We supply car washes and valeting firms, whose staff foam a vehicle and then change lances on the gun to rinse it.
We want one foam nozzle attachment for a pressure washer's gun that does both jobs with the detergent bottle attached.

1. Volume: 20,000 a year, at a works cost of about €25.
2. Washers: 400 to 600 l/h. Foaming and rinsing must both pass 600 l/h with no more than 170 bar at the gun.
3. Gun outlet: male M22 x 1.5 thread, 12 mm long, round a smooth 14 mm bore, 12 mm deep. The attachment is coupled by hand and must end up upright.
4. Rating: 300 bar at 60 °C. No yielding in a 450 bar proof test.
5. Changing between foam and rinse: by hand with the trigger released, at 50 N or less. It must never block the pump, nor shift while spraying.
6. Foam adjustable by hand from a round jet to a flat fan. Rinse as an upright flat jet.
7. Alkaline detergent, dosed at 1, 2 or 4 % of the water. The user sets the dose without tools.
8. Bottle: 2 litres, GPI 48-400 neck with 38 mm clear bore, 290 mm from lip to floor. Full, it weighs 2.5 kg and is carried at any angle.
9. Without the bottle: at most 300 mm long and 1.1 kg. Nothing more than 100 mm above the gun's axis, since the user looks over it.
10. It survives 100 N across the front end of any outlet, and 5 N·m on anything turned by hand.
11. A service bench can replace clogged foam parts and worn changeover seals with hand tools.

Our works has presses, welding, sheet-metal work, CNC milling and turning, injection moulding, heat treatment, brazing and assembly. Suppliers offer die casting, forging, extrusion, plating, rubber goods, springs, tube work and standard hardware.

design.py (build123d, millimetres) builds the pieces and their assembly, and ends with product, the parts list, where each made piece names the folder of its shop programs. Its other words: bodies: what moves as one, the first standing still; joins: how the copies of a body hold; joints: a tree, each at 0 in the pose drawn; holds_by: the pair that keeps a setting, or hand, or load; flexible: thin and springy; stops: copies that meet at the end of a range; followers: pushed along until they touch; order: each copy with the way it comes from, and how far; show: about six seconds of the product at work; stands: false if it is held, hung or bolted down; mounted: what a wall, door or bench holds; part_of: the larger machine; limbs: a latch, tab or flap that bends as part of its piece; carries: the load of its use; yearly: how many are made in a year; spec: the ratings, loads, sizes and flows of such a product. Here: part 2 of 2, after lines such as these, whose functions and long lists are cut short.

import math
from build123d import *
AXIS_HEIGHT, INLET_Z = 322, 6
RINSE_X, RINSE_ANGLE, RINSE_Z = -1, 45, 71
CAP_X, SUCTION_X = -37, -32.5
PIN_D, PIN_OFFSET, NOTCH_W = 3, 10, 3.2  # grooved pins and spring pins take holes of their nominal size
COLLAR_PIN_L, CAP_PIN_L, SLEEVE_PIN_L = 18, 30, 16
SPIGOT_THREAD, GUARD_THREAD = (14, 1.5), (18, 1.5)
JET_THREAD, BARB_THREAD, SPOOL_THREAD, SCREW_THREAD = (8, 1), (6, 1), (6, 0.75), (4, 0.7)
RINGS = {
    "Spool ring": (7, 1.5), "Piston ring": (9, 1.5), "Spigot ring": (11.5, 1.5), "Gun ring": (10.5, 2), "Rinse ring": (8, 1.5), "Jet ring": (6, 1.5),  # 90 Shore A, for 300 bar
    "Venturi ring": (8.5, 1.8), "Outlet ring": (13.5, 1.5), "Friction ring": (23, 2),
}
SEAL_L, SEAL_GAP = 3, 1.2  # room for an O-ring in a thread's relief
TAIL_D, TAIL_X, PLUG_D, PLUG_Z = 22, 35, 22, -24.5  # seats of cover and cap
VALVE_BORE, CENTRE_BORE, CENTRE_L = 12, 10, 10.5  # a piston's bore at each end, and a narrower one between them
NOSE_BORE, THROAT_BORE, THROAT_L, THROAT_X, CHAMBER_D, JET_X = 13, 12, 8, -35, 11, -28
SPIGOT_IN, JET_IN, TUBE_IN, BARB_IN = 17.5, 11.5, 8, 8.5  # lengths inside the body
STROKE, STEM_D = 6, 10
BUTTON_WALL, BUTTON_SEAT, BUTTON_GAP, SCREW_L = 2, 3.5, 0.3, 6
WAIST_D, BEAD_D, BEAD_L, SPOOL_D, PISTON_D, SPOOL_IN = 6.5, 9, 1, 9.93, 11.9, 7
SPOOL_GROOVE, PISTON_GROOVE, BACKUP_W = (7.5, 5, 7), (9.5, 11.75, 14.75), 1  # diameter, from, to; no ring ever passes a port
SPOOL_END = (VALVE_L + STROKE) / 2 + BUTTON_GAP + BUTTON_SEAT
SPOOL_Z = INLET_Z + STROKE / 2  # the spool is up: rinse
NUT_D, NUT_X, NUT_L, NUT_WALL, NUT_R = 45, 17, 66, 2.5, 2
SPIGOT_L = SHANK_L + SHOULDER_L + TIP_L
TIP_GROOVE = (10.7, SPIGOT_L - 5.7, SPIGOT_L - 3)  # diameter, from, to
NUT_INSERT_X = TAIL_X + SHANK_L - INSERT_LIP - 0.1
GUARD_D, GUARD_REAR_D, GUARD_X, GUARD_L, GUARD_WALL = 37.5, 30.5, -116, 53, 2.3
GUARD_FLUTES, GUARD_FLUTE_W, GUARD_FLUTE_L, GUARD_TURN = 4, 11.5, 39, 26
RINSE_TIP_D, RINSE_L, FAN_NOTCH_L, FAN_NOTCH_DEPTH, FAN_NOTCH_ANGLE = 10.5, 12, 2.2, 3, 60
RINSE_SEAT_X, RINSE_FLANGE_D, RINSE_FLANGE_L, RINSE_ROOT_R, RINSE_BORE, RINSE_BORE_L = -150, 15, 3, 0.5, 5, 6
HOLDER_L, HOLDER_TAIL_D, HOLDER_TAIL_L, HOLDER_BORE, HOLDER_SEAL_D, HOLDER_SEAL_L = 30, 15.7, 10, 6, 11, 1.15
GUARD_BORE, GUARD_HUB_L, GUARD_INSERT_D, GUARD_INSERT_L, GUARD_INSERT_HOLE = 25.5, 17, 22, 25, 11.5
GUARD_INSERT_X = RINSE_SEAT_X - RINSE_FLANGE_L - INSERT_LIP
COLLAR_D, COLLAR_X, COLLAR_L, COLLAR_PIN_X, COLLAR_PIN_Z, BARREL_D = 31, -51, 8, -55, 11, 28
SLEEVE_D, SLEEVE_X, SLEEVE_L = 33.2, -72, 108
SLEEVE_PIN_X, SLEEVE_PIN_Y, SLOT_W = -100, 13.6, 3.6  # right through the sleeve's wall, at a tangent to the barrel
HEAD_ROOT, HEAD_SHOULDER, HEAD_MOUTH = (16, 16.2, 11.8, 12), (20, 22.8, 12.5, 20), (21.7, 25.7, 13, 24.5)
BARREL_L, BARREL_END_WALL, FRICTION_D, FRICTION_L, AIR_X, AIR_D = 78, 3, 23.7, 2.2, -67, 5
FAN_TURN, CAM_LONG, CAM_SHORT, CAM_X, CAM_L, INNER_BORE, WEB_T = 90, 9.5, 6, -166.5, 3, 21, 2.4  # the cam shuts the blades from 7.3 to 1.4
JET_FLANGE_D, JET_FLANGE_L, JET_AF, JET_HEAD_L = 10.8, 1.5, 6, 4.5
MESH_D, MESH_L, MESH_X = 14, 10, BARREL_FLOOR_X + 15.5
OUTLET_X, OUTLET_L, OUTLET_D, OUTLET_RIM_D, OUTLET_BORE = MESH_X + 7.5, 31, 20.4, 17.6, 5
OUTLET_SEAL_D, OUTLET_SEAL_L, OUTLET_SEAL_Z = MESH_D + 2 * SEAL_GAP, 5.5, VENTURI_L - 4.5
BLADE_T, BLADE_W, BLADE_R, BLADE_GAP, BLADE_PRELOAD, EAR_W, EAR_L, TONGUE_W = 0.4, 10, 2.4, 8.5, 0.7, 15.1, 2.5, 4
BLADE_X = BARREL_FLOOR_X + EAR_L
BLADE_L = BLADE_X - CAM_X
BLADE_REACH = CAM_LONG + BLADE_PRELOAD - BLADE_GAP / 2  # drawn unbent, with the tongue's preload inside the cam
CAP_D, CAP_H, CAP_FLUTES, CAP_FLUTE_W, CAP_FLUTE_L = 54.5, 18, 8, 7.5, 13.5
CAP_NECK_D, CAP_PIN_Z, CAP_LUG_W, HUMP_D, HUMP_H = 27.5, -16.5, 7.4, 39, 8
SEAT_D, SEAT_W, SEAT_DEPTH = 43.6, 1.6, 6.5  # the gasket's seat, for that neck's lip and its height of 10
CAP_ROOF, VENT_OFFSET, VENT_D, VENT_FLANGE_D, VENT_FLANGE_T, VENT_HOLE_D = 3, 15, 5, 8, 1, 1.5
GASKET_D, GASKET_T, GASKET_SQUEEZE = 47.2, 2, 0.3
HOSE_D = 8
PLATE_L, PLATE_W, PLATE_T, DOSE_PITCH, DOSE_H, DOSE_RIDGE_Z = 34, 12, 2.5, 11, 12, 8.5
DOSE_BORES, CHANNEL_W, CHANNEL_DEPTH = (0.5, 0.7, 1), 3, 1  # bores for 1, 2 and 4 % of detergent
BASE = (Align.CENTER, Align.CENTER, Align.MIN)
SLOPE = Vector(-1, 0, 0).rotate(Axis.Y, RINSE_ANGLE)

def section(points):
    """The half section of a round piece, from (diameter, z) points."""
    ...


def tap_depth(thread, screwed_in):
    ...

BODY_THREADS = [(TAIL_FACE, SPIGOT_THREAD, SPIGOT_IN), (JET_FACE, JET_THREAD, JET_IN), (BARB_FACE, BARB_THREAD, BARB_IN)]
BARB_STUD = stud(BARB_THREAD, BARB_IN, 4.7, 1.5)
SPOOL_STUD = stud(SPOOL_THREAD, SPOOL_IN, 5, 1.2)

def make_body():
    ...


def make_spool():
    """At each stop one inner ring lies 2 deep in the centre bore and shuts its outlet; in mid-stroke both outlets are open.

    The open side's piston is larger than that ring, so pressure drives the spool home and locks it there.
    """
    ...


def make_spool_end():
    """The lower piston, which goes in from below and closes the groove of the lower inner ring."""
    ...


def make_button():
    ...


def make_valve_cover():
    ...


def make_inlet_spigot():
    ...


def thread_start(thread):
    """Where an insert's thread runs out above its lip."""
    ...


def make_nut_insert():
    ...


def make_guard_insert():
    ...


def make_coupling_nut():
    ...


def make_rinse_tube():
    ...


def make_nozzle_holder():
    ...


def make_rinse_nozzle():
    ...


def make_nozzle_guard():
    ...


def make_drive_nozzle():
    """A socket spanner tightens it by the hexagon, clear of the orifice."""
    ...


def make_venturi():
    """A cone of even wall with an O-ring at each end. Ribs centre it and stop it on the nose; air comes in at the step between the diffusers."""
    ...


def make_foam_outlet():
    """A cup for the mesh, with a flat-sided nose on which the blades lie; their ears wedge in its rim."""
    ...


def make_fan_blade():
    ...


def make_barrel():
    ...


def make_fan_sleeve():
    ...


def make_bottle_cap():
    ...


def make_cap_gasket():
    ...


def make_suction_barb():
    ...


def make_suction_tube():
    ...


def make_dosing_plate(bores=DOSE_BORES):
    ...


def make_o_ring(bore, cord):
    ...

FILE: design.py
def make_backup_ring():
    with BuildPart() as ring:
        Cylinder(VALVE_BORE / 2 - 0.02, BACKUP_W)
        Hole(PISTON_GROOVE[0] / 2)
        with Locations((PISTON_GROOVE[0] / 2, 0, 0)):
            Box(4, 0.3, 4, rotation=(45, 0, 0), mode=Mode.SUBTRACT)
    return ring.part


def make_pin(length):
    with BuildPart() as pin:
        Cylinder(PIN_D / 2, length)
        chamfer(pin.edges().filter_by(GeomType.CIRCLE), 0.3)
    return pin.part

def make_spring_pin(length):
    with BuildPart() as pin:
        Cylinder(PIN_D / 2, length)
        chamfer(pin.edges().filter_by(GeomType.CIRCLE), 0.15)
        Hole(PIN_D / 2 - 0.3)
        with Locations((PIN_D / 2, 0, 0)):
            Box(PIN_D, 0.36, length, mode=Mode.SUBTRACT)
    return pin.part


def make_button_screw():
    with BuildPart() as screw:
        revolve(section([(0, -SCREW_L), (3.1, -SCREW_L), (4, 0.5 - SCREW_L), (4, 0), (7.6, 0), (7.6, 0.35), (6.9, 0.9), (5.3, 1.7), (3.1, 2.2), (0, 2.2)]))
        with BuildSketch(Plane.XY.offset(2.2)):
            RegularPolygon(1.25, 6, major_radius=False)
        extrude(amount=-1.5, mode=Mode.SUBTRACT)
    return screw.part


def make_mesh_pellet():
    with BuildPart() as pellet:
        Cylinder(MESH_D / 2, MESH_L, align=BASE)
        with GridLocations(2.6, 2.6, 3, 3):  # the pores of the knitted wire
            Box(2, 2, 2 * MESH_L, mode=Mode.SUBTRACT)
    return pellet.part


def make_vent_valve():
    with BuildPart() as valve:
        revolve(section([(3, VENT_FLANGE_T), (VENT_FLANGE_D, VENT_FLANGE_T), (VENT_FLANGE_D, 0), (VENT_D, 0), (VENT_D, -3), (1, -7), (0, -7), (0, -6.5), (3, -3)]))
    return valve.part


def backward(x, z=0):
    """Places a piece with its axis toward the gun."""
    return Location((x, 0, AXIS_HEIGHT + z), (0, 90, 0))


def forward(x, z=0):
    """Places a piece with its axis along the spray."""
    return Location((x, 0, AXIS_HEIGHT + z), (0, -90, 0))


def upright(x, z):
    return Location((x, 0, AXIS_HEIGHT + z))


def hanging(x, z):
    return Location((x, 0, AXIS_HEIGHT + z), (180, 0, 0))


def point(x, y=0, z=0):
    return [x, y, AXIS_HEIGHT + z]


def planned(male, size, start, end):
    """A planned thread; start and end are points, or places on the piece's z axis."""
    start, end = [[0, 0, p] if isinstance(p, (int, float)) else list(p) for p in (start, end)]
    return {"male": male, "d": size[0], "pitch": size[1], "from": start, "to": end}


def socket(face, size, screwed_in):
    return planned(False, size, face.origin, face.offset(-tap_depth(size, screwed_in)).origin)


def made(folder, material, finish, **more):
    return {"folder": folder, "material": material, "finish": finish, **more}


def o_ring(bore, cord):
    return {"bought": f"ORING {bore}x{cord}", "material": "rubber EPDM"}


def spring_pin(length):
    return {"bought": f"slotted spring pin ISO 13337 {PIN_D} x {length}, light duty, stainless", "material": "stainless spring steel 301", "finish": STEEL}


def put(copies, way, travel):
    return {"put": copies.split(", "), "from": list(way), "travel": travel}


GREY, YELLOW, STEEL = "#8f9194 plastic", "#f2e22e plastic", "stainless steel"
AHEAD, BEHIND, ABOVE, BELOW, NEAR = (-1, 0, 0), (1, 0, 0), (0, 0, 1), (0, 0, -1), (0, -1, 0)
BLADE_ROOT = BLADE_X - OUTLET_X + OUTLET_L  # where a blade leaves the outlet's nose

product = {
    "name": "Cup foam lance with rinse changeover",
    "yearly": 20000,

    "pieces": {
        "Body": made("body", "stainless steel 2205", "nickel", threads=[socket(*hole) for hole in BODY_THREADS]),
        "Spool": made("spool", "stainless steel 303", STEEL, threads=[planned(True, SPOOL_THREAD, -SPOOL_GROOVE[2] - SPOOL_IN, SPOOL_STUD[2][1] - SPOOL_GROOVE[2])]),
        "Spool end": made("spool_end", "stainless steel 303", STEEL, threads=[socket(-Plane.XY.offset(SPOOL_GROOVE[2]), SPOOL_THREAD, SPOOL_IN)]),
        "Button": made("button", "acetal (POM)", YELLOW),
        "Valve cover": made("valve_cover", "PA6-GF30", GREY),
        "Inlet spigot": made("inlet_spigot", "stainless steel 420", STEEL, threads=[planned(True, SPIGOT_THREAD, -SPIGOT_IN, -SEAL_L)]),
        "Nut insert": made("nut_insert", "brass C360", "brass"),
        "Coupling nut": made("coupling_nut", "PA6-GF30", GREY),
        "Rinse tube": made("rinse_tube", "stainless steel 304", "nickel"),
        "Nozzle holder": made("nozzle_holder", "brass CW617N", "nickel", threads=[planned(True, GUARD_THREAD, 0, HOLDER_L - HOLDER_TAIL_L)]),
        "Rinse nozzle": made("rinse_nozzle", "stainless steel 420", STEEL),
        "Guard insert": made("guard_insert", "brass C360", "brass", threads=[planned(False, GUARD_THREAD, thread_start(GUARD_THREAD), GUARD_INSERT_L)]),
        "Nozzle guard": made("nozzle_guard", "PA6-GF30", GREY),
        "Drive nozzle": made("drive_nozzle", "stainless steel 303", STEEL, threads=[planned(True, JET_THREAD, -JET_IN, -SEAL_L)]),
        "Venturi": made("venturi", "PP", "white plastic"),
        "Foam outlet": made("foam_outlet", "PP", GREY),
        "Fan blade": made("fan_blade", "stainless spring steel 301", STEEL, flexible=True),
        "Barrel": made("barrel", "PA6-GF30", GREY),
        "Fan sleeve": made("fan_sleeve", "acetal (POM)", YELLOW),
        "Bottle cap": made("bottle_cap", "PP", GREY),
        "Cap gasket": made("cap_gasket", "rubber EPDM", "black rubber"),
        "Suction barb": made("suction_barb", "brass C360", "nickel", threads=[planned(True, BARB_THREAD, -BARB_IN, BARB_STUD[2][1])]),
        "Suction tube": made("suction_tube", "TPE", "clear", flexible=True, tube=HOSE_D),
        "Dosing plate": made("dosing_plate", "PP", GREY),
        **{name: o_ring(*size) for name, size in RINGS.items()},
        "Back-up ring": {"bought": "scarf-cut back-up ring 9.5 x 12 x 1", "material": "PTFE", "finish": "white plastic", "flexible": True},
        "Button screw": {"bought": f"ISO7380 M4x{SCREW_L}", "material": "stainless steel 304", "finish": STEEL},
        "Collar pin": spring_pin(COLLAR_PIN_L),
        "Sleeve pin": spring_pin(SLEEVE_PIN_L),
        "Cap pin": {"bought": f"grooved pin ISO 8740 {PIN_D} x {CAP_PIN_L}, stainless", "material": "stainless steel 303", "finish": STEEL},
        "Mesh pellet": {"bought": "knitted wire mesh filter 14 x 10", "material": "stainless steel 304", "finish": STEEL, "grams": 3},
        "Vent valve": {"bought": "duckbill valve 5 mm", "material": "rubber EPDM", "finish": "black rubber"},
    },
    "bodies": {
        "frame": [],
        "spool": ["Spool-1", "Spool end-1", *[f"{name}-{n}" for name in ("Spool ring", "Piston ring", "Back-up ring", "Button", "Button screw") for n in (1, 2)]],
        "nut": ["Coupling nut-1", "Nut insert-1"],
        "sleeve": ["Fan sleeve-1", "Sleeve pin-1"],
    },
    "joins": [
        ["Coupling nut-1", "Nut insert-1", "overmould"], ["Nozzle guard-1", "Guard insert-1", "overmould"],
        ["Valve cover-1", "Body-1", "press"],  # only against rattling: the valve boss keys it, and the nut keeps it on
        ["Collar pin-1", "Barrel-1", "press"], ["Sleeve pin-1", "Fan sleeve-1", "press"],
        ["Cap pin-1", "Bottle cap-1", "press"], ["Cap pin-2", "Bottle cap-1", "press"],
        ["Suction tube-1", "Suction barb-1", "press"], ["Vent valve-1", "Cap gasket-1", "press"],
        ["Mesh pellet-1", "Foam outlet-1", "press"],  # the springy wire gives to the tapered seat; the venturi keeps it in
        ["Fan blade-1", "Foam outlet-1", "press"], ["Fan blade-2", "Foam outlet-1", "press"],  # only until the barrel clamps them
        ["Dosing plate-1", "Suction tube-1", "press"],  # pulled off by hand and plugged on by another barb to set the dose
        ["Rinse tube-1", "Body-1", "solder"], ["Rinse tube-1", "Nozzle holder-1", "solder"],  # silver brazed by torch, before plating
        # Anaerobic compound that locks and seals the threads
        ["Inlet spigot-1", "Body-1", "glue"], ["Suction barb-1", "Body-1", "glue"],
        ["Button screw-1", "Spool-1", "glue"], ["Button screw-2", "Spool end-1", "glue"],
        ["Drive nozzle-1", "Body-1", "glue"],  # the same in medium strength, which a spanner undoes for service
        ["Spool end-1", "Spool-1", "glue"],  # in low strength; tightened to 4.5 Nm by the stems' flats, before the buttons go on
    ],
    "joints": [
        {"name": "changeover", "type": "slide", "on": "frame", "moves": "spool", "at": point(0, z=SPOOL_Z), "axis": [0, 0, 1], "range": [-STROKE, 0], "holds_by": ["Piston ring-1", "Body-1"]},
        {"name": "fan", "type": "hinge", "on": "frame", "moves": "sleeve", "at": point(SLEEVE_PIN_X), "axis": [1, 0, 0], "range": [0, FAN_TURN], "holds_by": ["Friction ring-1", "Fan sleeve-1"]},
        {"name": "coupling", "type": "hinge", "on": "frame", "moves": "nut", "at": point(NUT_INSERT_X, z=INLET_Z), "axis": [1, 0, 0]},
    ],
    "stops": [
        {"joint": "changeover", "at": 0, "between": ["Spool end-1", "Body-1"]}, {"joint": "changeover", "at": -STROKE, "between": ["Spool-1", "Body-1"]},
        {"joint": "fan", "at": 0, "between": ["Fan sleeve-1", "Barrel-1"]}, {"joint": "fan", "at": FAN_TURN, "between": ["Fan sleeve-1", "Barrel-1"]},
    ],
    "limbs": [  # each blade bends along its free length
        {"name": f"blade {n}", "of": f"Fan blade-{n}", "box": [[BLADE_ROOT, -EAR_W, -1], [BLADE_L + 1, EAR_W, BLADE_REACH + 1]],
         "at": point(OUTLET_X - OUTLET_L, side * BLADE_GAP / 2), "axis": [0, 0, side], "range": [0, 8]}
        for n, side in ((1, 1), (2, -1))
    ],
    "followers": [{"joint": f"blade {n}", "between": [f"blade {n}", "Fan sleeve-1"], "toward": -1} for n in (1, 2)],
    "order": [
        {"put": ["Body-1"]}, put("Rinse tube-1", SLOPE, 15), put("Nozzle holder-1", AHEAD, 15),
        {"group": "jet", "steps": [{"put": ["Drive nozzle-1"]}, put("Jet ring-1", BEHIND, 12)]}, put("@jet", AHEAD, 60),
        put("Rinse ring-1", AHEAD, 10), put("Rinse nozzle-1", AHEAD, 10),
        # Guard and nut are moulded round their inserts, not put on them
        {"group": "guard", "steps": [{"put": ["Guard insert-1"]}, put("Nozzle guard-1", BEHIND, 55)]}, put("@guard", AHEAD, 50),
        {"group": "spool", "steps": [{"put": ["Spool-1"]}, put("Spool ring-1", BELOW, 25), put("Piston ring-1", ABOVE, 20), put("Back-up ring-1", ABOVE, 20)]},
        {"group": "spool end", "steps": [{"put": ["Spool end-1"]}, put("Piston ring-2", BELOW, 20), put("Back-up ring-2", BELOW, 20)]},
        put("@spool", ABOVE, 40), put("Spool ring-2", BELOW, 25), put("@spool end", BELOW, 25),
        put("Button-2", BELOW, 10), put("Button screw-2", BELOW, 10), put("Button-1", ABOVE, 10), put("Button screw-1", ABOVE, 10),
        put("Valve cover-1", BEHIND, 45),
        {"group": "coupling", "steps": [
            {"put": ["Nut insert-1"]}, put("Coupling nut-1", AHEAD, 40), put("Inlet spigot-1", BEHIND, 70), put("Spigot ring-1", AHEAD, 20), put("Gun ring-1", BEHIND, 30)]},
        put("@coupling", BEHIND, 30),
        # The injector is built in the open and goes into the barrel as one; with the collar pin out it comes back the same way
        {"group": "venturi", "steps": [{"put": ["Venturi-1"]}, put("Venturi ring-1", BEHIND, 10), put("Outlet ring-1", AHEAD, 10)]},
        {"group": "injector", "steps": [{"put": ["Foam outlet-1"]}, put("Fan blade-1, Fan blade-2", AHEAD, 15), put("Mesh pellet-1", BEHIND, 20), put("@venturi", BEHIND, 10)]},
        {"group": "foam head", "steps": [{"put": ["Barrel-1"]}, put("@injector", BEHIND, 120)]},
        put("@foam head", AHEAD, 45), put("Collar pin-1", NEAR, 30),
        put("Friction ring-1", AHEAD, 45), put("Fan sleeve-1", AHEAD, 100), put("Sleeve pin-1", ABOVE, 25),
        put("Bottle cap-1", BELOW, 20), put("Cap pin-1, Cap pin-2", NEAR, 35),
        {"group": "gasket", "steps": [{"put": ["Cap gasket-1"]}, put("Vent valve-1", ABOVE, 10)]}, put("@gasket", BELOW, 20), put("Suction barb-1", BELOW, 30),
        put("Suction tube-1", BELOW, 15), put("Dosing plate-1", BELOW, 15),
    ],
    "show": [
        {"move": {"coupling": 360}, "seconds": 1.2}, {"move": {"changeover": -STROKE}, "seconds": 0.8}, {"move": {"fan": FAN_TURN}, "seconds": 1.6},
        {"move": {"fan": 0}, "seconds": 1.6}, {"move": {"changeover": 0}, "seconds": 0.8},
    ],
    "carries": [{"on": ["Bottle cap-1"], "newtons": 25}],  # a full bottle of 2 l
    "stands": False,
    "part_of": "pressure washer",
    "mounted": ["Inlet spigot-1"],  # the nut clamps it to the gun
    "spec": {
        "size": [263, CAP_D, 412],
        "mates": [["Nut insert-1", "M22x1.5"]],
        "loads": [
            *[{"in": name, "bar": 300} for name in ("Body-1", "Inlet spigot-1", "Rinse tube-1", "Nozzle holder-1")],
            # A hand's full force on either outlet, and on the sleeve against its stops
            {"on": "Fan sleeve-1", "newtons": 100, "way": BELOW, "at": point(CAM_X, z=HEAD_MOUTH[1] - 1)},
            {"on": "Nozzle guard-1", "newtons": 100, "way": BELOW, "at": point(RINSE_SEAT_X, z=RINSE_Z + GUARD_D / 2 - 1)},
            {"joint": "fan", "newton_metres": 5},
        ],
        "flows": [
            {"of": "water", "bar": 300, "in": point(TAIL_X + SPIGOT_L - 2, z=INLET_Z), "out": point(RINSE_SEAT_X - RINSE_L + 1, z=RINSE_Z),
             "open": {"changeover": 0}, "shut": {"changeover": -STROKE}, "bore": 0.8},  # the width of the fan's slit
            {"of": "water", "bar": 300, "in": point(TAIL_X + SPIGOT_L - 2, z=INLET_Z), "out": point(JET_X - JET_HEAD_L - 1),
             "open": {"changeover": -STROKE}, "shut": {"changeover": 0}, "bore": 1.2},
            {"of": "water", "bar": 0.8, "in": [SUCTION_X, 0, (CHANNEL_DEPTH + PLATE_T) / 2], "out": point(OUTLET_X - OUTLET_L + 1), "bore": DOSE_BORES[1]},
        ],
    },
}

if __name__ == "__main__":
    ring = {name: make_o_ring(*size) for name, size in RINGS.items()}
    button, screw, blade = make_button(), make_button_screw(), make_fan_blade()
    spool_sides = [upright(0, SPOOL_Z), hanging(0, SPOOL_Z)]
    guard_turn = Rot(0, 0, GUARD_TURN)
    assembly = Compound(children=[
        upright(0, 0) * make_body(),  # Body-1
        spool_sides[0] * make_spool(),  # Spool-1
        spool_sides[1] * make_spool_end(),  # Spool end-1
        *[side * Pos(0, 0, (SPOOL_GROOVE[1] + SPOOL_GROOVE[2]) / 2) * ring["Spool ring"] for side in spool_sides],  # Spool ring
        *[side * Pos(0, 0, (PISTON_GROOVE[1] + PISTON_GROOVE[2] - BACKUP_W) / 2) * ring["Piston ring"] for side in spool_sides],  # Piston ring
        *[side * Pos(0, 0, PISTON_GROOVE[2] - BACKUP_W / 2) * make_backup_ring() for side in spool_sides],  # Back-up ring
        *[side * Pos(0, 0, SPOOL_END - BUTTON_SEAT) * button for side in spool_sides],  # Button
        *[side * Pos(0, 0, SPOOL_END + BUTTON_WALL) * screw for side in spool_sides],  # Button screw
        upright(0, INLET_Z) * make_valve_cover(),  # Valve cover-1
        backward(TAIL_X, INLET_Z) * make_inlet_spigot(),  # Inlet spigot-1
        backward(TAIL_X - SEAL_L / 2, INLET_Z) * ring["Spigot ring"],  # Spigot ring-1
        backward(TAIL_X + (TIP_GROOVE[1] + TIP_GROOVE[2]) / 2, INLET_Z) * ring["Gun ring"],  # Gun ring-1
        backward(NUT_INSERT_X, INLET_Z) * make_nut_insert(),  # Nut insert-1
        backward(NUT_X, INLET_Z) * make_coupling_nut(),  # Coupling nut-1
        upright(0, 0) * make_rinse_tube(),  # Rinse tube-1
        backward(RINSE_SEAT_X, RINSE_Z) * make_nozzle_holder(),  # Nozzle holder-1
        backward(RINSE_SEAT_X + HOLDER_SEAL_L / 2, RINSE_Z) * ring["Rinse ring"],  # Rinse ring-1
        forward(RINSE_SEAT_X, RINSE_Z) * make_rinse_nozzle(),  # Rinse nozzle-1
        backward(GUARD_INSERT_X, RINSE_Z) * make_guard_insert(),  # Guard insert-1
        forward(GUARD_X, RINSE_Z) * guard_turn * make_nozzle_guard(),  # Nozzle guard-1
        forward(JET_X) * make_drive_nozzle(),  # Drive nozzle-1
        forward(JET_X + SEAL_L / 2) * ring["Jet ring"],  # Jet ring-1
        forward(THROAT_X) * make_venturi(),  # Venturi-1
        forward(THROAT_X - SEAL_L / 2 - 0.3) * ring["Venturi ring"],  # Venturi ring-1
        forward(THROAT_X - OUTLET_SEAL_Z - SEAL_L / 2) * ring["Outlet ring"],  # Outlet ring-1
        forward(MESH_X) * make_mesh_pellet(),  # Mesh pellet-1
        forward(OUTLET_X) * make_foam_outlet(),  # Foam outlet-1
        *[Plane(point(BLADE_X, side * BLADE_GAP / 2), AHEAD, (0, side, 0)).location * blade for side in (1, -1)],  # Fan blade
        forward(COLLAR_X) * make_barrel(),  # Barrel-1
        Location(point(COLLAR_PIN_X, z=COLLAR_PIN_Z), (90, 0, 0)) * make_spring_pin(COLLAR_PIN_L),  # Collar pin-1
        forward(COLLAR_X - BARREL_L + FRICTION_L / 2) * ring["Friction ring"],  # Friction ring-1
        forward(SLEEVE_X) * make_fan_sleeve(),  # Fan sleeve-1
        Pos(point(SLEEVE_PIN_X, SLEEVE_PIN_Y)) * make_spring_pin(SLEEVE_PIN_L),  # Sleeve pin-1
        upright(CAP_X, PLUG_Z) * make_bottle_cap(),  # Bottle cap-1
        *[Location(point(CAP_X + side * PIN_OFFSET, z=CAP_PIN_Z), (90, 0, 0)) * make_pin(CAP_PIN_L) for side in (-1, 1)],  # Cap pin
        upright(CAP_X - VENT_OFFSET, PLUG_Z - SEAT_DEPTH) * make_vent_valve(),  # Vent valve-1
        upright(CAP_X, PLUG_Z - SEAT_DEPTH - GASKET_T) * make_cap_gasket(),  # Cap gasket-1
        hanging(SUCTION_X, PLUG_Z) * make_suction_barb(),  # Suction barb-1
        Pos(SUCTION_X, 0, PLATE_T) * make_suction_tube(),  # Suction tube-1
        Pos(SUCTION_X, 0, 0) * make_dosing_plate(),  # Dosing plate-1
    ])
